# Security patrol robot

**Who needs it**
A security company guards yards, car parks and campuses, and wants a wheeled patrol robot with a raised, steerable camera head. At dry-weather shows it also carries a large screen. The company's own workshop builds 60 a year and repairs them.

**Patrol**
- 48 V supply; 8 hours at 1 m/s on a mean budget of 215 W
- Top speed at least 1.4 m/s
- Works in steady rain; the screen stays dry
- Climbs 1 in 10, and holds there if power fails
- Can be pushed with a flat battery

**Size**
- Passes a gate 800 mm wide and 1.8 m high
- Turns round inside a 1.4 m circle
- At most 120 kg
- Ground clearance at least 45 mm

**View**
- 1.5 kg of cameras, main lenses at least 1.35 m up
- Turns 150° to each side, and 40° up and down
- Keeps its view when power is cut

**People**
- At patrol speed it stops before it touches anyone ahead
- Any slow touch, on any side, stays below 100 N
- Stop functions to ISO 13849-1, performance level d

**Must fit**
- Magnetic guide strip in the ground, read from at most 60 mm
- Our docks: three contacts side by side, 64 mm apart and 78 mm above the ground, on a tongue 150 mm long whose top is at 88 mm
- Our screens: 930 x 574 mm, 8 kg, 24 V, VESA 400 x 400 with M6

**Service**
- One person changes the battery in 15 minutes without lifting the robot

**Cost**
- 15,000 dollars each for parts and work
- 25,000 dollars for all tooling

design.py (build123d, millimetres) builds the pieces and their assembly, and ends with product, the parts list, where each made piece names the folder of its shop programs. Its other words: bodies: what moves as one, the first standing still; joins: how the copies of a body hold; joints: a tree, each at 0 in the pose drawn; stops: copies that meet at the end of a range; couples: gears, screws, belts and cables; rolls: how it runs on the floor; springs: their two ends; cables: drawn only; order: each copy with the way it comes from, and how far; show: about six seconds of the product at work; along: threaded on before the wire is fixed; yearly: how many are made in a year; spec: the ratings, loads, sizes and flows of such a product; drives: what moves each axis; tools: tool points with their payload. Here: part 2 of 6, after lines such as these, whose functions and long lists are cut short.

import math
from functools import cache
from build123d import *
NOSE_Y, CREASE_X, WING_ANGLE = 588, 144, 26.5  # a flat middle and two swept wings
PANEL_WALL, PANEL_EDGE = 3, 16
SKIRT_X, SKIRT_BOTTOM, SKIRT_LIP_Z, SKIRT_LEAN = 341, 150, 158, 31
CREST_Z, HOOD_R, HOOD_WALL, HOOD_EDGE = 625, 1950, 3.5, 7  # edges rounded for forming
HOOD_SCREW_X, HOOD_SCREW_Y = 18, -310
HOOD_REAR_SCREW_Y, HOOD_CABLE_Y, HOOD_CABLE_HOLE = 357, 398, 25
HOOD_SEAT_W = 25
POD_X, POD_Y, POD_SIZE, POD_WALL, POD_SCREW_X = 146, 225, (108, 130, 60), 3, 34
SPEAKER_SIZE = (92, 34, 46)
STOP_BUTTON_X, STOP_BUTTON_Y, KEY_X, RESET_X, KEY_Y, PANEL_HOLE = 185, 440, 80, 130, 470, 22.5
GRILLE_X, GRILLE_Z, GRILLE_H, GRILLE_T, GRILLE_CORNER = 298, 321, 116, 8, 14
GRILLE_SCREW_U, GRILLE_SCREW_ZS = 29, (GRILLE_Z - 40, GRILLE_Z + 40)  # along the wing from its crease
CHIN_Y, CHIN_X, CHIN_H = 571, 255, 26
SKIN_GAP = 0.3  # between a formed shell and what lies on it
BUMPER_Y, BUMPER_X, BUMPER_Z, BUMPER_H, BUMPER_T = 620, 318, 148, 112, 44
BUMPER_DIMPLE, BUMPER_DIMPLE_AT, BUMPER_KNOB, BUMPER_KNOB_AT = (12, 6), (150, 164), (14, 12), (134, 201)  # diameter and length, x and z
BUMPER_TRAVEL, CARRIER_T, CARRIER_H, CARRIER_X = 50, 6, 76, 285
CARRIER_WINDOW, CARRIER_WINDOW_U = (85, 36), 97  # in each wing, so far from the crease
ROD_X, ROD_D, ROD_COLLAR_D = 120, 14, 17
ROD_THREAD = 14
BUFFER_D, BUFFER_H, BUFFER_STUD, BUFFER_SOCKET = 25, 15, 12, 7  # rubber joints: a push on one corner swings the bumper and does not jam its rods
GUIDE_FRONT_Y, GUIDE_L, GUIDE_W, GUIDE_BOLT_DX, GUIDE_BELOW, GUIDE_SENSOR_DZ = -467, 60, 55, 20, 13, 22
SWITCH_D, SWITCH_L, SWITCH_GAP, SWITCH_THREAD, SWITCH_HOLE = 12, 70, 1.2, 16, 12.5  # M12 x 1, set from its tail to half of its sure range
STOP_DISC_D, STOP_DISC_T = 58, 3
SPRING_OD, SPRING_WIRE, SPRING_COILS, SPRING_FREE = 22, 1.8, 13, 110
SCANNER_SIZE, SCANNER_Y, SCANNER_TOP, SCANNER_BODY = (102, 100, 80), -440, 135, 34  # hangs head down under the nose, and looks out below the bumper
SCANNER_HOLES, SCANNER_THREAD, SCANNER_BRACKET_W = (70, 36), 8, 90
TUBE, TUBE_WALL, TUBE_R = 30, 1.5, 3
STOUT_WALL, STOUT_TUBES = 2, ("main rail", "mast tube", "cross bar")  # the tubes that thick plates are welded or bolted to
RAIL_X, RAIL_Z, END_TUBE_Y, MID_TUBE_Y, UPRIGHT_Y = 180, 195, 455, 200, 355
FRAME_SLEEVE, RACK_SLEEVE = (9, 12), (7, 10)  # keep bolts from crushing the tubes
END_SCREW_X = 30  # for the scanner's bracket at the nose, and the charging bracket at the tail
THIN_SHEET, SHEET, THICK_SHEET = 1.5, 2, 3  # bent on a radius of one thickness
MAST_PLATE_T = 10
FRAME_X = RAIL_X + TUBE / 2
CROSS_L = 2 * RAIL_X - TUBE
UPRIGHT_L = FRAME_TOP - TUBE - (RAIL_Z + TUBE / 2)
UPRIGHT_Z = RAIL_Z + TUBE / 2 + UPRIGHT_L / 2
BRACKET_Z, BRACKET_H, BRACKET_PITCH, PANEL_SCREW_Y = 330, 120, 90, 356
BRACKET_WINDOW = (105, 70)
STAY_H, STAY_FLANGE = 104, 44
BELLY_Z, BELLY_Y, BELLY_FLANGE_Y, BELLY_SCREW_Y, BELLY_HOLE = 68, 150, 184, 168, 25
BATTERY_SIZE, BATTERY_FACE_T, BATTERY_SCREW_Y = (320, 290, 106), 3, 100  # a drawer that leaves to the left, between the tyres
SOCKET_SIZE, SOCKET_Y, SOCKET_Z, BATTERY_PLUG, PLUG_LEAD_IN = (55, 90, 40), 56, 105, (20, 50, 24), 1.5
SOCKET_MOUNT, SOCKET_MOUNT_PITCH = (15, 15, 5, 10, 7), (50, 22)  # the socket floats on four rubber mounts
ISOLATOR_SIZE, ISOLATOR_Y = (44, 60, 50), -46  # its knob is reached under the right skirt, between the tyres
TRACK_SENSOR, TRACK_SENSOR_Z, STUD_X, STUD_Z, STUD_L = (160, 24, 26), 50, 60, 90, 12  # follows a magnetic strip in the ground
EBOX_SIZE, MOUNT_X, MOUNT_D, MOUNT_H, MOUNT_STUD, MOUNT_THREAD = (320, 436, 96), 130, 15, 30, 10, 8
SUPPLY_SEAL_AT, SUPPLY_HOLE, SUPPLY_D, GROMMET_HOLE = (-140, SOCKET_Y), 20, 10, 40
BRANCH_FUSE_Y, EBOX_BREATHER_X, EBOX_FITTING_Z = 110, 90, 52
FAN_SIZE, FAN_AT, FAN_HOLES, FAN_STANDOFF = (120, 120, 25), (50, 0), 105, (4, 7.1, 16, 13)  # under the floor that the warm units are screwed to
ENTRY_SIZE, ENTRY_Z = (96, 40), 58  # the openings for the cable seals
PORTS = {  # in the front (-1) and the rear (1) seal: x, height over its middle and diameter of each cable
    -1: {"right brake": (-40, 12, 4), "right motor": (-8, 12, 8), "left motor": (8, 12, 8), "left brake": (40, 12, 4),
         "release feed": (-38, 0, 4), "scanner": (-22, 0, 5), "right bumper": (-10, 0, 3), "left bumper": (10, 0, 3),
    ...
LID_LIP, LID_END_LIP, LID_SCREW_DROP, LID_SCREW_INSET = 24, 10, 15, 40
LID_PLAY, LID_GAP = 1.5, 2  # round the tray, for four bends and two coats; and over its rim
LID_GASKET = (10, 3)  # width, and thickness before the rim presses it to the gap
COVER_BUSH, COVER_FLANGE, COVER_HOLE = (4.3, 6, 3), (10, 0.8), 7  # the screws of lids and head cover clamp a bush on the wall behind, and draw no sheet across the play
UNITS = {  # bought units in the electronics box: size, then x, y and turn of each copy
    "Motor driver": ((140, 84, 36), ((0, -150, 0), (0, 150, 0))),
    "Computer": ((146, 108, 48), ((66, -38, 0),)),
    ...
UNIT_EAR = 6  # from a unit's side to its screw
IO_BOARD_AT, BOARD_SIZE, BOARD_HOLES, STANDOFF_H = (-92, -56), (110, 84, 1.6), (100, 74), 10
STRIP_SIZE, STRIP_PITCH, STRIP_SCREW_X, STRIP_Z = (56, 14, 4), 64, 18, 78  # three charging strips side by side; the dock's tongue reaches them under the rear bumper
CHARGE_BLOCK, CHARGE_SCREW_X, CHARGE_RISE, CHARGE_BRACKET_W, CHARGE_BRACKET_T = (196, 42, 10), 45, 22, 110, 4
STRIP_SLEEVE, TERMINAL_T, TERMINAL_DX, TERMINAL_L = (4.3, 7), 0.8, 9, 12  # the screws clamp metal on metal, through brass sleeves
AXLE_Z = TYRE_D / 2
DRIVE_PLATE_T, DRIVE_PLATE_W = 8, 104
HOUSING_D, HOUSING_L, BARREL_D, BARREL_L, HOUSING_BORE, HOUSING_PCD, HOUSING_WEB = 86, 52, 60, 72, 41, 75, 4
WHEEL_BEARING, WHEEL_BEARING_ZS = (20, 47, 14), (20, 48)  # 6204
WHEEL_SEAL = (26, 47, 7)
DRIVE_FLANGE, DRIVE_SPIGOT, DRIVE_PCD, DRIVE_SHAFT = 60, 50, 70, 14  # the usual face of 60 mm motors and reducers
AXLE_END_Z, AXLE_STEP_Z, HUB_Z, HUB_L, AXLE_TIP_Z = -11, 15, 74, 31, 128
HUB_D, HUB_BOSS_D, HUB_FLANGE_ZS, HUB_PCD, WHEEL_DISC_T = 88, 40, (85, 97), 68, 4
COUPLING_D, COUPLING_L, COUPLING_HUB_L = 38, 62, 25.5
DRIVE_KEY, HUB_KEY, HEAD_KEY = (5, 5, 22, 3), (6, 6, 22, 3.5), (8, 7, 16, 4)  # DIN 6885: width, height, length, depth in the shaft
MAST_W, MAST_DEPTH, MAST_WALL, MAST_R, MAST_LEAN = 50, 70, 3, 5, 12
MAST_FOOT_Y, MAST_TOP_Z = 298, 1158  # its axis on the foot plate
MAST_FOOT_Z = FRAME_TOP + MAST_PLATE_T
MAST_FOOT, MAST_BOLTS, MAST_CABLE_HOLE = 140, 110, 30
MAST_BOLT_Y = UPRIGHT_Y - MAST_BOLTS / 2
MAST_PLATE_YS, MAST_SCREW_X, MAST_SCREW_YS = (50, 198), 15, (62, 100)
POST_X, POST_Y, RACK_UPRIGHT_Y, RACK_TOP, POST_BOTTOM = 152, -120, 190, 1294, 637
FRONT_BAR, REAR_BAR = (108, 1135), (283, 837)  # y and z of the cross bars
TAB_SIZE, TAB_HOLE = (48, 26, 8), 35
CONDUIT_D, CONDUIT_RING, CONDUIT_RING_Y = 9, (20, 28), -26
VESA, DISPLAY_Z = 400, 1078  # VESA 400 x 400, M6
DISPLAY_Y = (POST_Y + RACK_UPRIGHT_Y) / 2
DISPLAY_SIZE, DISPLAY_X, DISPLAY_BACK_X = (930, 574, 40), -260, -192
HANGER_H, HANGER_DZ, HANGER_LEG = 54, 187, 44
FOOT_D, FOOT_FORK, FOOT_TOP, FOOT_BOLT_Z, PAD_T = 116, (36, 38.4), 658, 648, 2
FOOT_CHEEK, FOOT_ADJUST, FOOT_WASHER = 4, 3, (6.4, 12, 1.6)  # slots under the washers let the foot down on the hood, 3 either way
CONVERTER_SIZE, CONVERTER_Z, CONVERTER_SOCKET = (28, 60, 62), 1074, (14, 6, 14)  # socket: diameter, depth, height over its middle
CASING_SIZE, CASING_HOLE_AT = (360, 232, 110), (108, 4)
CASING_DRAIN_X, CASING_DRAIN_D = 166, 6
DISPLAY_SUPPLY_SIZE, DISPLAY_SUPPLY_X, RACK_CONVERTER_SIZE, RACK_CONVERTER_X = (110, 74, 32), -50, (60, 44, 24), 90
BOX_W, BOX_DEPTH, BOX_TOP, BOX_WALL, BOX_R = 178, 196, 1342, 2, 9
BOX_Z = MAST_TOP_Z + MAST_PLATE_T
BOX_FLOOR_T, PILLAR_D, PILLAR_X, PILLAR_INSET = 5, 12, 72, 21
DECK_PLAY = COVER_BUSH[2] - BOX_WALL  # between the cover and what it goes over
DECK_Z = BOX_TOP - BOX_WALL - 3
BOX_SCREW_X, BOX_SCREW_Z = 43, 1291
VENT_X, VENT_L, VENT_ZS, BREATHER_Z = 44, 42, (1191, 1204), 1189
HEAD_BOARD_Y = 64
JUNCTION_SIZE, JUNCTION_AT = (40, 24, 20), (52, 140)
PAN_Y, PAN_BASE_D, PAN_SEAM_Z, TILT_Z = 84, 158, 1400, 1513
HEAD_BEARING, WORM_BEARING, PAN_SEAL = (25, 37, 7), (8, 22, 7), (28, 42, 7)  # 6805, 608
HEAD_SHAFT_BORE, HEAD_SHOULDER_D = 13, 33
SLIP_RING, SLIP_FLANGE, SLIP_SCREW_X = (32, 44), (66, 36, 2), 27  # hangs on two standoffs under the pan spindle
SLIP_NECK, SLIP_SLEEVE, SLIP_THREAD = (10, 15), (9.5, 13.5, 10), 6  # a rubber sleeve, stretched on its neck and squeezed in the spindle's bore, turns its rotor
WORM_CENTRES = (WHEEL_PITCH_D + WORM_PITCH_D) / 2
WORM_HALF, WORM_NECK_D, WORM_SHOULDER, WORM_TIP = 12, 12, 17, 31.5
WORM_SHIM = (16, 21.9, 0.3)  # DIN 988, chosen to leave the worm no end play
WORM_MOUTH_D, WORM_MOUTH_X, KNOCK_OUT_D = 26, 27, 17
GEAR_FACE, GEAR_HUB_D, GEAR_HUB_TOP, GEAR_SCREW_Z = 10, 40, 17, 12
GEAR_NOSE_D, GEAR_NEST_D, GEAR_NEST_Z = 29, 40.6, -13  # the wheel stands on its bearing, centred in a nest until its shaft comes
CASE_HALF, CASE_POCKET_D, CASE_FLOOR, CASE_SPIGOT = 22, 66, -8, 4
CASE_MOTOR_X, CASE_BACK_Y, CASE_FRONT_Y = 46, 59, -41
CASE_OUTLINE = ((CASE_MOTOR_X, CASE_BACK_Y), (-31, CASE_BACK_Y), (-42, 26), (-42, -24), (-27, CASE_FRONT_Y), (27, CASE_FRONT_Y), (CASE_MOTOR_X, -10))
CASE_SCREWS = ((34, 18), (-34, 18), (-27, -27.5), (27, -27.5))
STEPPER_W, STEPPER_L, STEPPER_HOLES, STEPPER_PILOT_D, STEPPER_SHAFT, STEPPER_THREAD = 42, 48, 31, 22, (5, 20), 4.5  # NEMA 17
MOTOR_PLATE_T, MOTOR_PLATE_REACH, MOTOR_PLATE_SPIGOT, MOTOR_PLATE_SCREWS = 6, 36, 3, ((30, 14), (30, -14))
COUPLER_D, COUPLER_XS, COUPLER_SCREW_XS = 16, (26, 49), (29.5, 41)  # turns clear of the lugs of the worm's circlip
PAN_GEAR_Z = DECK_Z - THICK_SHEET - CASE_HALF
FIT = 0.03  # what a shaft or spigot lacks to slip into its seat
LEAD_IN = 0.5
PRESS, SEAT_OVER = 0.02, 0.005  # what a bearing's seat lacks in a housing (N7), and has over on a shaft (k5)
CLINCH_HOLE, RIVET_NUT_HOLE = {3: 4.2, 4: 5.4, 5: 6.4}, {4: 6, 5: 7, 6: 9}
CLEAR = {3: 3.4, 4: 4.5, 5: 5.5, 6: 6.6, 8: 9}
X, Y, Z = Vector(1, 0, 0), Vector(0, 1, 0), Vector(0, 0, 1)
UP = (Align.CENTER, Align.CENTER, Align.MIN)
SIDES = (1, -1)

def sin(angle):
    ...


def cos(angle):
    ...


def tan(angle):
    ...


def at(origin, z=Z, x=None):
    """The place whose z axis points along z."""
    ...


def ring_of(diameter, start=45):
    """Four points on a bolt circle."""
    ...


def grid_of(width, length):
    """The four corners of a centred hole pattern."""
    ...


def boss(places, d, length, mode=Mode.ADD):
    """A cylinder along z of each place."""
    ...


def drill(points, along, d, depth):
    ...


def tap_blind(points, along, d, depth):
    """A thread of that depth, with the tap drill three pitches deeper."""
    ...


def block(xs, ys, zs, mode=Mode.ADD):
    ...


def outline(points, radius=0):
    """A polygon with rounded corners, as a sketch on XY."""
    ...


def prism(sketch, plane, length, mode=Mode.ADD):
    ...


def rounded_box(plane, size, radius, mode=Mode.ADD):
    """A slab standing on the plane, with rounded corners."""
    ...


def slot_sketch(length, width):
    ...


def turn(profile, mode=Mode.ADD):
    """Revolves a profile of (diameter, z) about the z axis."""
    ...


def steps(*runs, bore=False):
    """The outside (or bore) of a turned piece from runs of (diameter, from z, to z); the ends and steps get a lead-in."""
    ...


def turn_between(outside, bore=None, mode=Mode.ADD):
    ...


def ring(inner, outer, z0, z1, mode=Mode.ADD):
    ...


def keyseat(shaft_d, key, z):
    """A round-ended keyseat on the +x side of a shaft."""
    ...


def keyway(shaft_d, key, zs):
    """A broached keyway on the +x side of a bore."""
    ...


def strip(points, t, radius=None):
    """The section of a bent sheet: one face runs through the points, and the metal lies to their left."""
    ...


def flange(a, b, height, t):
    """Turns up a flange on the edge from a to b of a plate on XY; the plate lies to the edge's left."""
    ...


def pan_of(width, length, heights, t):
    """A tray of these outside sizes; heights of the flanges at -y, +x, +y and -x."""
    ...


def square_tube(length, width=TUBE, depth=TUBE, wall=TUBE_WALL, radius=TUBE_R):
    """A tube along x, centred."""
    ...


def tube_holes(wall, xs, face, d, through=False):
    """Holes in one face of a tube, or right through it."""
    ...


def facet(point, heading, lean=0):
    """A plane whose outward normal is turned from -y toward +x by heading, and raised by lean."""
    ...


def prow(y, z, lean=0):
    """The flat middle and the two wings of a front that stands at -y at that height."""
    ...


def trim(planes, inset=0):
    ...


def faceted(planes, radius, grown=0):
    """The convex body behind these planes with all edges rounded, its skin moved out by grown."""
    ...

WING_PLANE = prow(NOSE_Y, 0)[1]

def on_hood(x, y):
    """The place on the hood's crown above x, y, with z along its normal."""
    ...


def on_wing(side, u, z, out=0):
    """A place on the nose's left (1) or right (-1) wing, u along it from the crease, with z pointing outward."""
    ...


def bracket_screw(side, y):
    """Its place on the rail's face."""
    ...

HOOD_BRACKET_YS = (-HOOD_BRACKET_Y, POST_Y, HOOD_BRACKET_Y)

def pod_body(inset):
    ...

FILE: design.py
def speaker_outline(grown=0):
    half, low = SPEAKER_SIZE[0] / 2 - 2 + grown, 4 - grown
    with BuildSketch() as sketch:
        add(outline([(-half, low), (half, low), (half, 4 + SPEAKER_SIZE[2] + grown), (-half, 4 + SPEAKER_SIZE[2] + grown)]))
        fillet(sketch.vertices().group_by(Axis.Y)[-1], 14 + grown)
    return sketch.sketch


POD_FRONT = Plane((0, -POD_SIZE[1] / 2, 0), x_dir=X, z_dir=-Y)


def make_speaker_pod():
    with BuildPart() as pod:
        add(pod_body(0))
        trim([POD_FRONT])
        add(pod_body(POD_WALL).split(POD_FRONT.offset(-2 * POD_WALL), Keep.BOTTOM), mode=Mode.SUBTRACT)
        prism(speaker_outline(0.3), POD_FRONT, -POD_WALL, Mode.SUBTRACT)
        prism(speaker_outline(-4), POD_FRONT, -3 * POD_WALL, Mode.SUBTRACT)
        boss([Pos(side * POD_SCREW_X, 0, -5) for side in SIDES], 11, POD_SIZE[2] - 2)
        boss([at((-POD_X, 0, -HOOD_R), X)], 2 * (HOOD_R + SKIN_GAP), 2 * POD_X, Mode.SUBTRACT)
        drill([(side * POD_SCREW_X, 0, 0) for side in SIDES], Z, 5, 12)  # for M4 inserts
    return pod.part


# ---------------------------------------------------------------- bumper
CARRIER_Y = BUMPER_Y - BUMPER_T  # the carrier's front
ROD_Y = CARRIER_Y - CARRIER_T - BUFFER_H
SPRING_FITTED = ROD_Y + GUIDE_FRONT_Y
ROD_L = SPRING_FITTED + GUIDE_L
GUIDE_ABOVE = RAIL_Z - TUBE / 2 - BUMPER_Z


@cache
def bumper_back():
    """All that lies behind the foam."""
    with BuildPart() as back:
        block((-400, 400), (-BUMPER_Y, -380), (BUMPER_Z - 100, BUMPER_Z + 100))
        trim(prow(CARRIER_Y, 0))
    return back.part


def make_bumper():
    top, bottom = BUMPER_Z + BUMPER_H / 2, BUMPER_Z - BUMPER_H / 2
    planes = prow(BUMPER_Y, 0) + prow(BUMPER_Y, top - 14, 40) + prow(BUMPER_Y, bottom + 10, -45)
    planes += [facet((0, -CARRIER_Y, top), 0, 88), facet((0, -CARRIER_Y, bottom), 0, -88), facet((0, -400, 0), 180)]
    for side in SIDES:
        planes += [facet((side * BUMPER_X, -500, BUMPER_Z + dz), side * 86, lean) for dz, lean in ((0, 0), (36, 45), (-36, -45))]
    with BuildPart() as bumper:
        add(faceted(planes, 10))
        for side in SIDES:
            boss([at((side * BUMPER_KNOB_AT[0], -CARRIER_Y, BUMPER_KNOB_AT[1]), -Y)], *BUMPER_KNOB)
            drill([(side * BUMPER_DIMPLE_AT[0], BUMPER_DIMPLE[1] - BUMPER_Y, BUMPER_DIMPLE_AT[1])], -Y, *BUMPER_DIMPLE)
        add(bumper_back(), mode=Mode.SUBTRACT)
        boss([at((side * ROD_X, -CARRIER_Y, BUMPER_Z), -Y) for side in SIDES], 14, 5, Mode.SUBTRACT)
    return bumper.part


def make_bumper_carrier():
    tip = -CARRIER_Y + (CARRIER_X - CREASE_X) * tan(WING_ANGLE)
    with BuildPart() as carrier:
        section = strip([(-CARRIER_X, tip), (-CREASE_X, -CARRIER_Y), (CREASE_X, -CARRIER_Y), (CARRIER_X, tip)], CARRIER_T)
        prism(section, Plane.XY.offset(BUMPER_Z - CARRIER_H / 2), CARRIER_H)
        drill([(side * ROD_X, -CARRIER_Y, BUMPER_Z) for side in SIDES], Y, CLEAR[6], CARRIER_T)
        for side, wing in zip(SIDES, prow(CARRIER_Y, BUMPER_Z)[1:]):
            prism(Pos(side * CARRIER_WINDOW_U, 0) * slot_sketch(*CARRIER_WINDOW), wing, -CARRIER_T, Mode.SUBTRACT)
    return carrier.part


ROD_PROFILE = steps((ROD_COLLAR_D, 0, SPRING_FITTED - BUMPER_TRAVEL), (ROD_D - 0.15, SPRING_FITTED - BUMPER_TRAVEL, ROD_L))


def make_bumper_rod():
    with BuildPart() as rod:
        turn_between(ROD_PROFILE)
        tap_blind([(0, 0, 0)], Z, 6, ROD_THREAD)
        tap_blind([(0, 0, ROD_L)], -Z, 6, ROD_THREAD)
    return rod.part


GUIDE_BOLT_Z = -END_TUBE_Y - GUIDE_FRONT_Y


def make_rod_guide():
    """z runs along the rod, and -y is up."""
    with BuildPart() as guide:
        rounded_box(Plane((0, (GUIDE_BELOW - GUIDE_ABOVE) / 2, 0)), (GUIDE_W, GUIDE_ABOVE + GUIDE_BELOW, GUIDE_L), 0)
        drill([(0, 0, 0)], Z, ROD_D, GUIDE_L)
        drill([(0, -GUIDE_SENSOR_DZ, 0)], Z, SWITCH_D, SWITCH_THREAD)
        drill([(0, -GUIDE_SENSOR_DZ, GUIDE_L)], -Z, SWITCH_HOLE, GUIDE_L - SWITCH_THREAD)
        drill([(side * GUIDE_BOLT_DX, GUIDE_BELOW, GUIDE_BOLT_Z) for side in SIDES], -Y, CLEAR[6], GUIDE_ABOVE + GUIDE_BELOW)
    return guide.part


def make_stop_disc():
    with BuildPart() as disc:
        ring(CLEAR[6], STOP_DISC_D, 0, STOP_DISC_T)
    return disc.part


def make_bumper_spring():
    with BuildPart() as spring:
        ring(SPRING_OD - 2 * SPRING_WIRE, SPRING_OD, 0, SPRING_FITTED)
    return spring.part


END_FACE_Y, END_BRACKET_TOP = END_TUBE_Y + TUBE / 2, RAIL_Z + TUBE / 2 - TUBE_R
END_NUTS = [at((side * END_SCREW_X, -END_FACE_Y, RAIL_Z), -Y) for side in SIDES]
SCANNER_SCREWS = [(x, SCANNER_Y + y, SCANNER_TOP) for x, y in grid_of(*SCANNER_HOLES)]


def make_scanner_bracket():
    face = -END_FACE_Y - THICK_SHEET
    with BuildPart() as bracket:
        section = strip([(face, END_BRACKET_TOP), (face, SCANNER_TOP), (SCANNER_Y + SCANNER_HOLES[1] / 2 + 10, SCANNER_TOP)], THICK_SHEET)
        prism(section, Plane.YZ.offset(-SCANNER_BRACKET_W / 2), SCANNER_BRACKET_W)
        boss(END_NUTS, CLEAR[6], THICK_SHEET, Mode.SUBTRACT)  # wide, to level the scan
        drill(SCANNER_SCREWS, Z, CLEAR[5], THICK_SHEET)
    return bracket.part


# ---------------------------------------------------------------- frame
MAIN_RAIL_L, TOP_RAIL_L = 2 * END_TUBE_Y + TUBE, 2 * UPRIGHT_Y + TUBE
GUIDE_BOLT_XS = [side * ROD_X + d * GUIDE_BOLT_DX for side in SIDES for d in SIDES]
STAY_SCREW_DZ, FRAME_SLEEVE_HOLE, RACK_SLEEVE_HOLE = 40, FRAME_SLEEVE[1] + 0.1, RACK_SLEEVE[1] + 0.1
TUBES = {  # length, then holes as (places along it, face, diameter, right through)
    "main rail": (MAIN_RAIL_L, [((-BATTERY_SCREW_Y, BATTERY_SCREW_Y), -Y, RIVET_NUT_HOLE[5], False), ((-BELLY_SCREW_Y, BELLY_SCREW_Y), -Z, RIVET_NUT_HOLE[5], False)]),
    "top rail": (TOP_RAIL_L, [([bracket_screw(1, y).position.Y for y in HOOD_BRACKET_YS], -Y, RIVET_NUT_HOLE[5], False)]),
    "end tube": (CROSS_L, [(GUIDE_BOLT_XS, Z, FRAME_SLEEVE_HOLE, True), ((-END_SCREW_X, END_SCREW_X), -Y, RIVET_NUT_HOLE[5], False)]),
    "middle tube": (CROSS_L, [((-MOUNT_X, MOUNT_X), Z, RIVET_NUT_HOLE[5], False)]),
    "hood tube": (CROSS_L, [((-HOOD_SCREW_X, HOOD_SCREW_X), Z, RIVET_NUT_HOLE[5], False)]),
    "mast tube": (CROSS_L, [((-MAST_BOLTS / 2, MAST_BOLTS / 2), Z, FRAME_SLEEVE_HOLE, True)]),
    "upright": (UPRIGHT_L, [([z - UPRIGHT_Z + side * dz for side in SIDES], face, RIVET_NUT_HOLE[5], True) for z, dz, face in ((GRILLE_Z, STAY_SCREW_DZ, Y), (BRACKET_Z, BRACKET_PITCH / 2, Z))]),
    "post": (RACK_TOP - POST_BOTTOM, [([FOOT_BOLT_Z - (RACK_TOP + POST_BOTTOM) / 2], Y, RACK_SLEEVE_HOLE, True), ([CONVERTER_Z - (RACK_TOP + POST_BOTTOM) / 2 + side * (CONVERTER_SIZE[2] / 2 + UNIT_EAR) for side in SIDES], Z, RIVET_NUT_HOLE[4], False)]),
    "rack upright": (RACK_TOP - (REAR_BAR[1] - TUBE / 2), []),
    "upper rail": (RACK_UPRIGHT_Y - POST_Y - TUBE, [([FRONT_BAR[0] - DISPLAY_Y], Z, RACK_SLEEVE_HOLE, True), ([CONDUIT_RING_Y - DISPLAY_Y], Y, RIVET_NUT_HOLE[4], False)]),
    "lower rail": (REAR_BAR[0] - POST_Y, [([(REAR_BAR[0] - POST_Y - TUBE) / 2], Z, RACK_SLEEVE_HOLE, True)]),
    "cross bar": (2 * POST_X + TUBE, [((-POST_X, POST_X), Z, RACK_SLEEVE_HOLE, True)]),
}


def wall_of(kind):
    return STOUT_WALL if kind in STOUT_TUBES else TUBE_WALL


def frame_tube(kind):
    length, holes = TUBES[kind]
    with BuildPart() as tube:
        square_tube(length, wall=wall_of(kind))
        for row in holes:
            tube_holes(wall_of(kind), *row)
    return tube.part


def make_main_rail():
    return frame_tube("main rail")


def make_top_rail():
    return frame_tube("top rail")


def make_end_tube():
    return frame_tube("end tube")


def make_middle_tube():
    return frame_tube("middle tube")


def make_hood_tube():
    return frame_tube("hood tube")


def make_mast_tube():
    return frame_tube("mast tube")


def make_upright():
    return frame_tube("upright")


def crush_sleeve(size):
    with BuildPart() as part:
        ring(*size, -TUBE / 2, TUBE / 2)
    return part.part


def make_frame_sleeve():
    return crush_sleeve(FRAME_SLEEVE)


def make_rack_sleeve():
    return crush_sleeve(RACK_SLEEVE)


def make_drive_plate():
    """x is up. The notches leave room for the heads of the reducer's screws."""
    half, top, low = DRIVE_PLATE_W / 2, RAIL_Z + TUBE / 2 - 8 - AXLE_Z, -48
    with BuildPart() as plate:
        prism(outline([(top, -half), (top, half), (-24, half), (low, 28), (low, -28), (-24, -half)], 4), Plane.XY, DRIVE_PLATE_T)
        drill([(0, 0)], Z, BARREL_D + 0.5, DRIVE_PLATE_T)
        for angle in (45, 135):
            prism(Rot(0, 0, angle) * slot_sketch(DRIVE_PCD + 11, 11), Plane.XY, DRIVE_PLATE_T, Mode.SUBTRACT)
        drill(ring_of(HOUSING_PCD, 0), Z, 6, DRIVE_PLATE_T)
    return plate.part


def hood_seat(height, radius):
    with BuildPart() as seat:
        rounded_box(Plane.XY, (2 * HOOD_SCREW_X + 22, HOOD_SEAT_W, height), radius)
        drill([(side * HOOD_SCREW_X, 0) for side in SIDES], Z, CLEAR[6], height)
    return seat.part


def make_hood_spacer():
    """Bonded on the mast's foot, under the hood's rear screws."""
    return hood_seat(MAST_PLATE_T, 4)


def make_hood_block():
    """Bonded on the hood tube, under the front screws."""
    return hood_seat(2 * MAST_PLATE_T, 0)


def make_panel_bracket():
    """Joins a side panel to an upright; drawn for the front left corner, about mid height."""
    face, wall, tip = -UPRIGHT_Y + TUBE / 2, SKIRT_X - PANEL_WALL, -PANEL_SCREW_Y - 12
    with BuildPart() as bracket:
        prism(strip([(wall, tip), (wall, face + SHEET), (RAIL_X - TUBE / 2 + 2, face + SHEET)], SHEET), Plane.XY.offset(-BRACKET_H / 2), BRACKET_H)
        for side in SIDES:
            drill([(RAIL_X, face, side * BRACKET_PITCH / 2)], Y, CLEAR[5], SHEET)
            drill([(wall, -PANEL_SCREW_Y, side * BRACKET_PITCH / 2)], -X, CLINCH_HOLE[5], SHEET)
        rounded_box(Plane(((FRAME_X + wall) / 2, face, 0), x_dir=X, z_dir=Y), (*BRACKET_WINDOW, SHEET), 15, Mode.SUBTRACT)
    return bracket.part


def make_nose_stay():
    """Joins the nose's wing to an upright; drawn for the front left corner, about mid height."""
    wing = WING_PLANE.offset(-PANEL_WALL)
    corner = (FRAME_X + THICK_SHEET, wing.origin.Y + (FRAME_X + THICK_SHEET - wing.origin.X) * tan(WING_ANGLE))
    tip = (corner[0] - STAY_FLANGE * cos(WING_ANGLE), corner[1] - STAY_FLANGE * sin(WING_ANGLE))
    with BuildPart() as stay:
        prism(strip([tip, corner, (corner[0], -UPRIGHT_Y + TUBE / 2 - 3)], THICK_SHEET), Plane.XY.offset(-STAY_H / 2), STAY_H)
        drill([(FRAME_X, -UPRIGHT_Y, side * STAY_SCREW_DZ) for side in SIDES], X, CLEAR[5], THICK_SHEET)
        boss([on_wing(1, GRILLE_SCREW_U, z - GRILLE_Z, -PANEL_WALL - THICK_SHEET) for z in GRILLE_SCREW_ZS], CLEAR[5], THICK_SHEET, Mode.SUBTRACT)
        rounded_box(Plane((FRAME_X, -460, 0), x_dir=Y, z_dir=X), (130, STAY_H - 50, THICK_SHEET), 15, Mode.SUBTRACT)
    return stay.part


def make_chin_plate():
    """Closes the nose from below and shows as a pale band over the bumper."""
    front, back = -CHIN_Y + 2 * THIN_SHEET, -END_TUBE_Y + TUBE / 2
    left = [(CREASE_X - 4, front), (CHIN_X, front + (CHIN_X - CREASE_X + 4) * tan(WING_ANGLE)), (FRAME_X, back)]
    right = [(-x, y) for x, y in left]
    with BuildPart() as chin:
        prism(outline(right[::-1] + left), Plane.XY, THIN_SHEET)
        for a, b in ((right[1], right[0]), (right[0], left[0]), (left[0], left[1])):
            along = (Vector(b) - Vector(a)).normalized()
            flange(Vector(a) + along * (a != right[1]), Vector(b) - along * (b != left[1]), CHIN_H, THIN_SHEET)
        drill([(x, -END_TUBE_Y) for x in GUIDE_BOLT_XS], Z, CLEAR[6], THIN_SHEET)
    return chin.part


SOCKET_SCREWS = [(-FRAME_X - SHEET, SOCKET_Y + y, SOCKET_Z + z) for y, z in grid_of(*SOCKET_MOUNT_PITCH)]
SOCKET_X = SOCKET_MOUNT[1] - FRAME_X  # its back
ISOLATOR_AT = at((-FRAME_X - SHEET, ISOLATOR_Y, SOCKET_Z), -X, Z)
BELLY_HOLE_AT = Vector(SOCKET_X + SOCKET_SIZE[0] / 2, BELLY_Y, SOCKET_Z)
STUDS = [at((x, y, STUD_Z), Y * y) for x, y in grid_of(2 * STUD_X, 2 * (BELLY_Y - SHEET))]


def make_belly_pan():
    """A tunnel under the main rails, open to the left, in which the battery slides."""
    top, back, own = RAIL_Z - TUBE / 2 - SHEET - BELLY_Z, SHEET - FRAME_X, Pos(0, 0, -BELLY_Z)
    half = [(BELLY_Y, 0), (BELLY_Y, top), (BELLY_FLANGE_Y, top)]
    with BuildPart() as pan:
        prism(strip([(-y, z) for y, z in half[::-1]] + half, SHEET), Plane.YZ.offset(back), FRAME_X - back)
        flange((back, BELLY_Y - 2 * SHEET), (back, 2 * SHEET - BELLY_Y), RAIL_Z + TUBE / 2 - 4 - BELLY_Z, SHEET)
        drill([(x, y, top) for x, y in grid_of(2 * RAIL_X, 2 * BELLY_SCREW_Y)], Z, CLEAR[5], SHEET)
        boss([own * at(point, X) for point in [*SOCKET_SCREWS, *[(-FRAME_X - SHEET, side * BATTERY_SCREW_Y, RAIL_Z) for side in SIDES]]], CLEAR[5], SHEET, Mode.SUBTRACT)
        boss([own * at(BELLY_HOLE_AT, -Y)], BELLY_HOLE, SHEET, Mode.SUBTRACT)
        boss([own * ISOLATOR_AT * Pos(0, 0, -SHEET)], PANEL_HOLE, SHEET, Mode.SUBTRACT)
        boss([own * stud for stud in STUDS], 4, SHEET, Mode.SUBTRACT)
    return pan.part


UNIT_PLACES = {name: [Pos(x, y, SHEET) * Rot(0, 0, turned) for x, y, turned in copies] for name, (_, copies) in UNITS.items()}
UNIT_SCREWS = {name: [place * Pos(side * (UNITS[name][0][0] / 2 + UNIT_EAR), 0) for place in places for side in SIDES] for name, places in UNIT_PLACES.items()}
IO_STANDOFFS = [(IO_BOARD_AT[0] + x, IO_BOARD_AT[1] + y) for x, y in grid_of(*BOARD_HOLES)]
MOUNTS = grid_of(2 * MOUNT_X, 2 * MID_TUBE_Y)
FAN_STANDOFFS = [(FAN_AT[0] + x, FAN_AT[1] + y) for x, y in grid_of(FAN_HOLES, FAN_HOLES)]
LID_RIM_Z = THIN_SHEET + LID_GAP  # from a lid's face to its tray's rim


def lid_screws(size):
    """Where a lid's screws meet the x sides of its tray."""
    return [(x, y, size[2] - LID_SCREW_DROP) for x, y in grid_of(size[0], size[1] - 2 * LID_SCREW_INSET)]


def tray_of(size):
    pan_of(size[0], size[1], [size[2]] * 4, SHEET)
    for x, y, z in lid_screws(size):
        drill([(x, y, z)], X * -math.copysign(1, x), CLINCH_HOLE[4], SHEET)


def lid_of(size):
    """A lid lying on its back, with four lips that go over the tray. The far edges of its holes bear on the bushes, and so keep a gasket pressed."""
    over, offset = 2 * (LID_PLAY + THIN_SHEET), (COVER_HOLE - COVER_BUSH[1]) / 2
    pan_of(size[0] + over, size[1] + over, [lip + LID_RIM_Z for lip in (LID_END_LIP, LID_LIP) * 2], THIN_SHEET)
    for x, y, _ in lid_screws(size):
        drill([(x, y, LID_SCREW_DROP + LID_RIM_Z - offset)], X * math.copysign(1, x), COVER_HOLE, over)


ENTRIES = {end: at((0, end * EBOX_SIZE[1] / 2, ENTRY_Z), Y * -end, X) for end in PORTS}  # z points into the box
BRANCH_FUSE_AT, EBOX_BREATHER_AT = at((-EBOX_SIZE[0] / 2, BRANCH_FUSE_Y, EBOX_FITTING_Z), -X), at((EBOX_BREATHER_X, -EBOX_SIZE[1] / 2, EBOX_FITTING_Z), -Y)


def make_electronics_box():
    """Shut against spray. Its walls are black, to radiate the heat, and a fan blows on its floor from below."""
    # Its corners are welded and its clinch nuts sealed; no bead is drawn
    with BuildPart() as box:
        tray_of(EBOX_SIZE)
        drill(MOUNTS, Z, CLEAR[5], SHEET)
        drill([screw.position - Z * SHEET for screws in UNIT_SCREWS.values() for screw in screws], Z, CLINCH_HOLE[4], SHEET)
        drill(IO_STANDOFFS, Z, CLINCH_HOLE[3], SHEET)
        drill([SUPPLY_SEAL_AT], Z, SUPPLY_HOLE, SHEET)
        for entry in ENTRIES.values():
            rounded_box(Plane(entry), (*ENTRY_SIZE, SHEET), 6, Mode.SUBTRACT)
        for place, d in ((BRANCH_FUSE_AT, PANEL_HOLE), (EBOX_BREATHER_AT, 16)):
            boss([place * Pos(0, 0, -SHEET)], d, SHEET, Mode.SUBTRACT)
    return box.part


def make_electronics_lid():
    with BuildPart() as lid:
        lid_of(EBOX_SIZE)
    return lid.part


def make_lid_gasket():
    (width, length, _), (rim, t) = EBOX_SIZE, LID_GASKET
    with BuildPart() as gasket:
        rounded_box(Plane.XY, (width, length, t), 2)
        rounded_box(Plane.XY, (width - 2 * rim, length - 2 * rim, t), 4, Mode.SUBTRACT)
    return gasket.part


# In the charging pieces z points to the rear, and y down from the strips' middle line.
CHARGE_SCREWS = [(side * CHARGE_SCREW_X, -CHARGE_RISE) for side in SIDES]
STRIP_SCREWS = [(k * STRIP_PITCH + side * STRIP_SCREW_X, 0) for k in (-1, 0, 1) for side in SIDES]


def make_charging_bracket():
    top, low = STRIP_Z - END_BRACKET_TOP, -CHARGE_RISE / 2
    with BuildPart() as bracket:
        rounded_box(Plane((0, (top + low) / 2)), (CHARGE_BRACKET_W, low - top, CHARGE_BRACKET_T), 6)
        drill([(side * END_SCREW_X, STRIP_Z - RAIL_Z) for side in SIDES], Z, CLEAR[5], CHARGE_BRACKET_T)
        drill(CHARGE_SCREWS, Z, CLINCH_HOLE[5], CHARGE_BRACKET_T)
    return bracket.part


def make_charging_block():
    with BuildPart() as insulator:
        rounded_box(Plane((0, -CHARGE_RISE / 2)), CHARGE_BLOCK, 6)
        drill(CHARGE_SCREWS, Z, CLEAR[6], CHARGE_BLOCK[2])
        drill(STRIP_SCREWS, Z, STRIP_SLEEVE[1], CHARGE_BLOCK[2])
    return insulator.part

def countersink(points, along, d):
    """For an ISO 10642 head, with its clearance hole."""
    for p in points:
        with Locations(at(p, along)):
            Cone(1.12 * d, CLEAR[d] / 2, 1.12 * d - CLEAR[d] / 2, align=UP, mode=Mode.SUBTRACT)
    drill(points, along, CLEAR[d], 3 * d)


def make_charging_strip():
    with BuildPart() as contact:
        rounded_box(Plane.XY, STRIP_SIZE, 0)
        countersink([(side * STRIP_SCREW_X, 0, STRIP_SIZE[2]) for side in SIDES], -Z, 4)
    return contact.part


# ---------------------------------------------------------------- wheel drive
BEARING_TOP = WHEEL_BEARING_ZS[1] + WHEEL_BEARING[2]
HOUSING_OUTSIDE = steps((HOUSING_D, -HOUSING_L, 0), (BARREL_D, 0, BARREL_L))
HOUSING_INSIDE = steps((DRIVE_SPIGOT, -HOUSING_L, -HOUSING_WEB), (HOUSING_BORE, -HOUSING_WEB, WHEEL_BEARING_ZS[0]), (WHEEL_BEARING[1] - PRESS, WHEEL_BEARING_ZS[0], BARREL_L), bore=True)
HOUSING_GROOVE = (49.5, BEARING_TOP + 0.1, 1.85)  # DIN 472: diameter, from z, width
AXLE_THREAD_Z = HUB_Z + HUB_L - 1
AXLE_PROFILE = steps((DRIVE_SHAFT - FIT, AXLE_END_Z, AXLE_STEP_Z), (WHEEL_BEARING[0] + SEAT_OVER, AXLE_STEP_Z, BEARING_TOP), (WHEEL_SEAL[0], BEARING_TOP, HUB_Z), (20 - FIT, HUB_Z, AXLE_THREAD_Z), (12, AXLE_THREAD_Z, AXLE_TIP_Z))
AXLE_GROOVE = (19, WHEEL_BEARING_ZS[0] - 1.6, 1.5)  # DIN 471
AXLE_RELIEF, CENTRE_HOLE = (9.6, AXLE_THREAD_Z, 3.15), 3
AXLE_KEY_ZS = ((AXLE_END_Z + AXLE_STEP_Z) / 2 - 0.5, (HUB_Z + AXLE_THREAD_Z) / 2)
HUB_OUTSIDE = steps((HUB_BOSS_D - 0.1, HUB_Z, HUB_FLANGE_ZS[0]), (HUB_D, *HUB_FLANGE_ZS), (HUB_BOSS_D - 0.1, HUB_FLANGE_ZS[1], HUB_Z + HUB_L))
HUB_INSIDE = steps((20, HUB_Z, HUB_Z + HUB_L), bore=True)
COUPLING_Z = AXLE_STEP_Z - 1 - COUPLING_L


def make_bearing_housing():
    with BuildPart() as housing:
        turn_between(HOUSING_OUTSIDE, HOUSING_INSIDE)
        d, z, width = HOUSING_GROOVE
        boss([Pos(0, 0, z)], d, width, Mode.SUBTRACT)
        drill(ring_of(DRIVE_PCD), -Z, CLEAR[5], HOUSING_L)
        drill(ring_of(HOUSING_PCD, 0), -Z, CLEAR[6], HOUSING_L)
    return housing.part


def groove(size, outside):
    d, z, width = size
    ring(d, outside + 2, z, z + width, Mode.SUBTRACT)


def make_axle():
    with BuildPart() as axle:
        turn_between(AXLE_PROFILE)
        groove(AXLE_GROOVE, WHEEL_BEARING[0])
        groove(AXLE_RELIEF, 12)
        turn([(0, AXLE_END_Z), (CENTRE_HOLE, AXLE_END_Z), (0, AXLE_END_Z + CENTRE_HOLE / 2 / tan(30))], Mode.SUBTRACT)
        keyseat(DRIVE_SHAFT, DRIVE_KEY, AXLE_KEY_ZS[0])
        keyseat(20, HUB_KEY, AXLE_KEY_ZS[1])
    return axle.part


SPACER_L = WHEEL_BEARING_ZS[1] - WHEEL_BEARING_ZS[0] - WHEEL_BEARING[2]
OUTER_SPACER = steps((WHEEL_BEARING[1] - 0.2, 0, SPACER_L)), steps((HOUSING_BORE, 0, SPACER_L), bore=True)
INNER_SPACER = steps((26, 0, SPACER_L)), steps((WHEEL_BEARING[0] + 0.2, 0, SPACER_L), bore=True)


def make_outer_spacer():
    with BuildPart() as spacer:
        turn_between(*OUTER_SPACER)
    return spacer.part


def make_inner_spacer():
    with BuildPart() as spacer:
        turn_between(*INNER_SPACER)
    return spacer.part


def make_wheel_hub():
    with BuildPart() as hub:
        turn_between(HUB_OUTSIDE, HUB_INSIDE)
        keyway(20, HUB_KEY, (HUB_Z, HUB_Z + HUB_L))
        drill([(x, y, HUB_FLANGE_ZS[0]) for x, y in ring_of(HUB_PCD)], Z, 8, HUB_FLANGE_ZS[1] - HUB_FLANGE_ZS[0])
    return hub.part


# ---------------------------------------------------------------- mast and rack
MAST_AXIS = Vector(0, -sin(MAST_LEAN), cos(MAST_LEAN))
MAST_L = (MAST_TOP_Z - MAST_FOOT_Z) / cos(MAST_LEAN)
MAST_PLACE = at(Vector(0, MAST_FOOT_Y, MAST_FOOT_Z) + MAST_AXIS * MAST_L / 2, X.cross(MAST_AXIS) * -1, MAST_AXIS)
MAST_TOP_Y = MAST_FOOT_Y - (MAST_TOP_Z - MAST_FOOT_Z) * tan(MAST_LEAN)
TAB_SCREWS = [(FRONT_BAR[0] + TUBE / 2 + TAB_HOLE, FRONT_BAR[1]), (REAR_BAR[0] - TUBE / 2 - TAB_HOLE, REAR_BAR[1])]


def make_mast():
    """x runs up the mast; both ends are cut level."""
    own = Plane(MAST_PLACE)
    with BuildPart() as mast:
        square_tube(MAST_L + MAST_DEPTH, MAST_W, MAST_DEPTH, MAST_WALL, MAST_R)
        trim([Plane((side * MAST_L / 2, 0, 0), z_dir=(own.to_local_coords(own.origin + Z)) * side) for side in SIDES])
        drill([own.to_local_coords(Vector(0, y, z)) - Y * MAST_W for y, z in TAB_SCREWS], Y, RIVET_NUT_HOLE[6], 2 * MAST_W)
    return mast.part


def make_mast_foot():
    with BuildPart() as foot:
        rounded_box(Plane.XY, (MAST_FOOT, MAST_FOOT, MAST_PLATE_T), 8)
        drill(grid_of(MAST_BOLTS, MAST_BOLTS), Z, CLEAR[8], MAST_PLATE_T)
        drill([(0, MAST_FOOT_Y - MAST_BOLT_Y)], Z, MAST_CABLE_HOLE, MAST_PLATE_T)
        drill([(side * HOOD_SCREW_X, HOOD_REAR_SCREW_Y - MAST_BOLT_Y) for side in SIDES], Z, 5, MAST_PLATE_T)
    return foot.part


MAST_SCREWS = [(side * MAST_SCREW_X, y) for y in MAST_SCREW_YS for side in SIDES]


def make_mast_plate():
    with BuildPart() as plate:
        rounded_box(Plane.XY.move(Pos(0, sum(MAST_PLATE_YS) / 2)), (MAST_W, MAST_PLATE_YS[1] - MAST_PLATE_YS[0], MAST_PLATE_T), 4)
        drill([(0, MAST_TOP_Y)], Z, MAST_CABLE_HOLE, MAST_PLATE_T)
        drill(MAST_SCREWS, Z, 6, MAST_PLATE_T)
    return plate.part


def make_rack_post():
    return frame_tube("post")


def make_rack_upright():
    return frame_tube("rack upright")


def make_upper_rail():
    return frame_tube("upper rail")


def make_lower_rail():
    return frame_tube("lower rail")


def make_cross_bar():
    return frame_tube("cross bar")


def make_mast_tab():
    with BuildPart() as tab:
        block((0, TAB_SIZE[0]), (-TAB_SIZE[1] / 2 + 1, TAB_SIZE[1] / 2 - 1), (-TAB_SIZE[2] / 2, TAB_SIZE[2] / 2))
        fillet(tab.edges().filter_by(Axis.Z).group_by(Axis.X)[-1], 5)
        drill([(TAB_HOLE, 0, -TAB_SIZE[2] / 2)], Z, 7, TAB_SIZE[2])
    return tab.part


HANGER_REACH = -DISPLAY_BACK_X - POST_X
VESA_FROM_POST = VESA / 2 - (DISPLAY_Y - POST_Y) - TUBE / 2


def make_display_hanger():
    """Lies on a post's face (y = 0) and reaches out along x to the display's back."""
    with BuildPart() as hanger:
        prism(strip([(HANGER_REACH, -HANGER_LEG), (HANGER_REACH, 0), (-TUBE / 2 + 4, 0)], THICK_SHEET), Plane.XY.offset(-HANGER_H / 2), HANGER_H)
        fillet(hanger.edges().filter_by(Axis.X).group_by(Axis.Y)[0], 5)
        prism(slot_sketch(VESA - 2 * HANGER_DZ + 7.5, 7), Plane((HANGER_REACH, -VESA_FROM_POST, 0), x_dir=Z, z_dir=-X), THICK_SHEET, Mode.SUBTRACT)
    return hanger.part


FOOT_SOLE = Plane(Pos(0, -POST_Y) * on_hood(0, POST_Y) * Pos(0, 0, PAD_T))


def make_post_foot():
    """A domed disc that sits on the hood's slope, with a fork that slides on to the post from the side."""
    width, gap, root = FOOT_FORK[0], FOOT_FORK[1] - 2 * FOOT_CHEEK, FOOT_SOLE.origin.Z + 4
    with BuildPart() as foot:
        rounded_box(Plane.XY.offset(root), (*FOOT_FORK, FOOT_TOP - root), 1.5)
        block((-width, width), (-gap / 2, gap / 2), (POST_BOTTOM - FOOT_ADJUST - 1, FOOT_TOP), Mode.SUBTRACT)
        chamfer(foot.edges().filter_by(Axis.Z).filter_by(lambda e: abs(abs(e.center().Y) - gap / 2) < 0.01), 1)
        revolve(FOOT_SOLE.location * (Plane.XZ * outline([(0, 0), (FOOT_D / 2, 0), (FOOT_D / 2, 2.5), (FOOT_D / 2 - 14, 5.5), (24, 8), (0, 8)])), Axis(FOOT_SOLE.origin, FOOT_SOLE.z_dir))
        prism(slot_sketch(CLEAR[6] + 2 * FOOT_ADJUST, CLEAR[6]), Plane((0, -FOOT_FORK[1] / 2, FOOT_BOLT_Z), x_dir=Z, z_dir=Y), FOOT_FORK[1], Mode.SUBTRACT)
    return foot.part


def make_foot_pad():
    with BuildPart() as pad:
        boss([Pos()], FOOT_D - 4, PAD_T)
    return pad.part


CASING_SEAT_Z = REAR_BAR[1] + TUBE / 2
CASING_PLACE = at((0, REAR_BAR[0] - TUBE / 2, CASING_SEAT_Z + CASING_SIZE[1] / 2), Y, X)  # its y points down
CASING_SCREW_XS = [x + side * (size[0] / 2 + UNIT_EAR) for x, size in ((DISPLAY_SUPPLY_X, DISPLAY_SUPPLY_SIZE), (RACK_CONVERTER_X, RACK_CONVERTER_SIZE)) for side in SIDES]


def make_rear_casing():
    """Vented and drained; what it holds is sealed, and none of it is over 48 V."""
    _, height, depth = CASING_SIZE
    with BuildPart() as casing:
        tray_of(CASING_SIZE)
        drill([CASING_HOLE_AT], Z, GROMMET_HOLE, SHEET)
        drill([(side * POST_X, height / 2, TUBE / 2) for side in SIDES], -Y, 7, SHEET)
        drill([(x, height / 2, depth / 2) for x in CASING_SCREW_XS], -Y, CLINCH_HOLE[4], SHEET)
        drill([(side * CASING_DRAIN_X, height / 2, depth - 20) for side in SIDES], -Y, CASING_DRAIN_D, SHEET)
        for x in (-60, 60):  # air slots in its top
            prism(slot_sketch(70, 8), Plane((x, -height / 2, depth / 2), x_dir=X, z_dir=Y), SHEET, Mode.SUBTRACT)
    return casing.part


def make_casing_lid():
    with BuildPart() as lid:
        lid_of(CASING_SIZE)
    return lid.part


# ---------------------------------------------------------------- head box
PAN_GEAR = at((0, PAN_Y, PAN_GEAR_Z), Z, Y)  # in both drives z is the output axis and x runs along the worm to the motor
TILT_GEAR = at((0, PAN_Y, TILT_Z), Y, -Z)
PILLARS = [(x, BOX_DEPTH / 2 + y) for x, y in grid_of(2 * PILLAR_X, BOX_DEPTH - 2 * PILLAR_INSET)]
PILLAR_L, PILLAR_THREAD = DECK_Z - THICK_SHEET - BOX_Z - BOX_FLOOR_T, 12
BOX_ROOM = (BOX_W - 2 * (BOX_WALL + DECK_PLAY), BOX_DEPTH - 2 * (BOX_WALL + DECK_PLAY))
HEAD_STANDOFFS = [(x, HEAD_BOARD_Y + y) for x, y in grid_of(*BOARD_HOLES)]
BOX_MIDDLE = Vector(0, BOX_DEPTH / 2, BOX_SCREW_Z)
BOX_SCREWS = [at(BOX_MIDDLE + way * out + way.cross(Z) * side * BOX_SCREW_X, way) for way, out in ((-Y, BOX_DEPTH / 2), (X, BOX_W / 2), (Y, BOX_DEPTH / 2), (-X, BOX_W / 2)) for side in SIDES]
DECK = Pos(0, BOX_DEPTH / 2, DECK_Z) * Rot(0, 180, 0)
JUNCTION = Pos(*JUNCTION_AT, BOX_Z + BOX_FLOOR_T) * Rot(0, 0, 90)
JUNCTION_SCREWS = [(JUNCTION_AT[0], JUNCTION_AT[1] + side * (JUNCTION_SIZE[0] / 2 + UNIT_EAR)) for side in SIDES]


def make_box_floor():
    short = THICK_SHEET + DECK_PLAY  # the deck's front apron passes it
    with BuildPart() as floor:
        rounded_box(Plane((0, (BOX_DEPTH + short) / 2)), (BOX_ROOM[0], BOX_ROOM[1] - short, BOX_FLOOR_T), BOX_R - BOX_WALL - DECK_PLAY)
        drill([(0, MAST_TOP_Y)], Z, MAST_CABLE_HOLE, BOX_FLOOR_T)
        drill(MAST_SCREWS, Z, CLEAR[6], BOX_FLOOR_T)
        drill(PILLARS, Z, CLEAR[5], BOX_FLOOR_T)
        drill(HEAD_STANDOFFS, Z, 3, BOX_FLOOR_T)
        drill(JUNCTION_SCREWS, Z, 4, BOX_FLOOR_T)
    return floor.part


PILLAR_PROFILE = steps((PILLAR_D, 0, PILLAR_L))


def make_box_pillar():
    with BuildPart() as pillar:
        turn_between(PILLAR_PROFILE)
        tap_blind([(0, 0, 0)], Z, 5, PILLAR_THREAD)
        tap_blind([(0, 0, PILLAR_L)], -Z, 5, PILLAR_THREAD)
    return pillar.part


def make_box_deck():
    """Drawn on its back. It carries the pan drive, and its four aprons take the cover's screws."""
    # The front apron runs down behind the cover's slots to the underside of the floor: rain that they let in runs out underneath
    own = DECK.inverse()
    with BuildPart() as deck:
        pan_of(*BOX_ROOM, [DECK_Z - BOX_Z, *[DECK_Z - BOX_SCREW_Z + 12] * 3], THICK_SHEET)
        boss([own * PAN_GEAR * Pos(0, 0, CASE_HALF)], CASE_POCKET_D + 0.6, THICK_SHEET, Mode.SUBTRACT)
        boss([own * PAN_GEAR * Pos(x, y, CASE_HALF) for x, y in CASE_SCREWS], CLEAR[5], THICK_SHEET, Mode.SUBTRACT)
        boss([own * Pos(x, y, DECK_Z - THICK_SHEET) for x, y in PILLARS], CLEAR[5], THICK_SHEET, Mode.SUBTRACT)
        boss([own * screw * Rot(180, 0, 0) for screw in BOX_SCREWS], CLINCH_HOLE[4], BOX_WALL + 2 * THICK_SHEET, Mode.SUBTRACT)
    return deck.part


def box_half():
    """The cover is welded from two halves and a top; the seams are dressed flush."""
    half, middle = BOX_W / 2, BOX_DEPTH / 2
    prism(strip([(-half, middle), (-half, 0), (half, 0), (half, middle)], BOX_WALL, BOX_R - BOX_WALL), Plane.XY.offset(BOX_Z), BOX_TOP - BOX_WALL - BOX_Z)
    boss([screw * Rot(180, 0, 0) for screw in BOX_SCREWS], COVER_HOLE, BOX_WALL, Mode.SUBTRACT)


def make_box_front():
    with BuildPart() as front:
        box_half()
        drill([(0, 0, BREATHER_Z)], Y, 16, BOX_WALL)
        for side in SIDES:
            for z in VENT_ZS:
                prism(slot_sketch(VENT_L, 3), Plane((side * VENT_X, 0, z), x_dir=X, z_dir=Y), BOX_WALL, Mode.SUBTRACT)
    return front.part


def make_box_back():
    with BuildPart() as back:
        box_half()
    return back.part


def make_box_top():
    # A bead of sealant closes its gap round the pan base
    with BuildPart() as top:
        rounded_box(Plane((0, BOX_DEPTH / 2)), (BOX_W, BOX_DEPTH, BOX_WALL), BOX_R)
        drill([(0, PAN_Y)], Z, PAN_BASE_D + 2 * DECK_PLAY, BOX_WALL)
    return top.part


# ---------------------------------------------------------------- worm drive, the same for pan and tilt
WORM_AXIS = at((0, WORM_CENTRES, 0), X, -Y)  # in the gear case; the worm's x points at the wheel
WORM_BORE_END = -WORM_SHOULDER - WORM_BEARING[2]
WORM_CLIP_Z = WORM_SHOULDER + WORM_BEARING[2] + WORM_SHIM[2]
WORM_GROOVE = (23, WORM_CLIP_Z - 0.1, 1.1)  # DIN 472
STEPPER_SCREWS = grid_of(STEPPER_HOLES, STEPPER_HOLES)
PLATE_SEAT = WORM_AXIS * Pos(0, 0, CASE_MOTOR_X)
PLATE_THREADS, PLATE_THREAD = [(PLATE_SEAT * Pos(x, y)).position for x, y in MOTOR_PLATE_SCREWS], 8
KNOCK_OUT_X = min(x for x, _ in CASE_OUTLINE)
SLIP_THREADS = [(side * SLIP_SCREW_X, 0, -CASE_HALF) for side in SIDES]
ACCESS_D, HEAD_SEAT_D = 5, HEAD_BEARING[1] - PRESS


def make_gear_case():
    """The worm's bearings slip into their bore (H7), and are pushed out again from its far end."""
    # Packed with grease
    seat_top = -CASE_HALF + HEAD_BEARING[2]
    worm_way = steps((WORM_BEARING[1], WORM_BORE_END, WORM_MOUTH_X), (WORM_MOUTH_D, WORM_MOUTH_X, CASE_MOTOR_X), bore=True)[2:]
    with BuildPart() as case:
        prism(outline(CASE_OUTLINE, 3), Plane.XY.offset(-CASE_HALF), 2 * CASE_HALF)
        turn([(0, -CASE_HALF), *steps((HEAD_SEAT_D, -CASE_HALF, seat_top), bore=True)[:2], (HEAD_SEAT_D, seat_top), (HEAD_SHOULDER_D, seat_top), (HEAD_SHOULDER_D, GEAR_NEST_Z), (GEAR_NEST_D, GEAR_NEST_Z),
              (GEAR_NEST_D, CASE_FLOOR), (CASE_POCKET_D, CASE_FLOOR), (CASE_POCKET_D, CASE_HALF - LEAD_IN), (CASE_POCKET_D + 2 * LEAD_IN, CASE_HALF), (0, CASE_HALF)], Mode.SUBTRACT)
        drill([(x, y, -CASE_HALF) for x, y in CASE_SCREWS], Z, CLEAR[5], 2 * CASE_HALF)
        add(WORM_AXIS * turned([(0, WORM_BORE_END), (WORM_BEARING[1], WORM_BORE_END), *worm_way, (0, CASE_MOTOR_X)]), mode=Mode.SUBTRACT)
        boss([WORM_AXIS * Pos(0, 0, KNOCK_OUT_X)], KNOCK_OUT_D, WORM_BORE_END - KNOCK_OUT_X, Mode.SUBTRACT)
        boss([WORM_AXIS * Pos(0, 0, WORM_GROOVE[1])], WORM_GROOVE[0], WORM_GROOVE[2], Mode.SUBTRACT)
        tap_blind(PLATE_THREADS, -X, 4, PLATE_THREAD)
        tap_blind(SLIP_THREADS, Z, 3, SLIP_THREAD)
        drill([(COUPLER_SCREW_XS[0], WORM_CENTRES, 0)], Y, ACCESS_D, CASE_HALF)
        drill([(0, CASE_FRONT_Y, GEAR_SCREW_Z)], Y, 8, 12)
    return case.part


MOTOR_PLATE_OUTLINE = [(x, side * STEPPER_W / 2) for x, side in ((-STEPPER_W / 2, -1), (MOTOR_PLATE_REACH, -1), (MOTOR_PLATE_REACH, 1), (-STEPPER_W / 2, 1))]
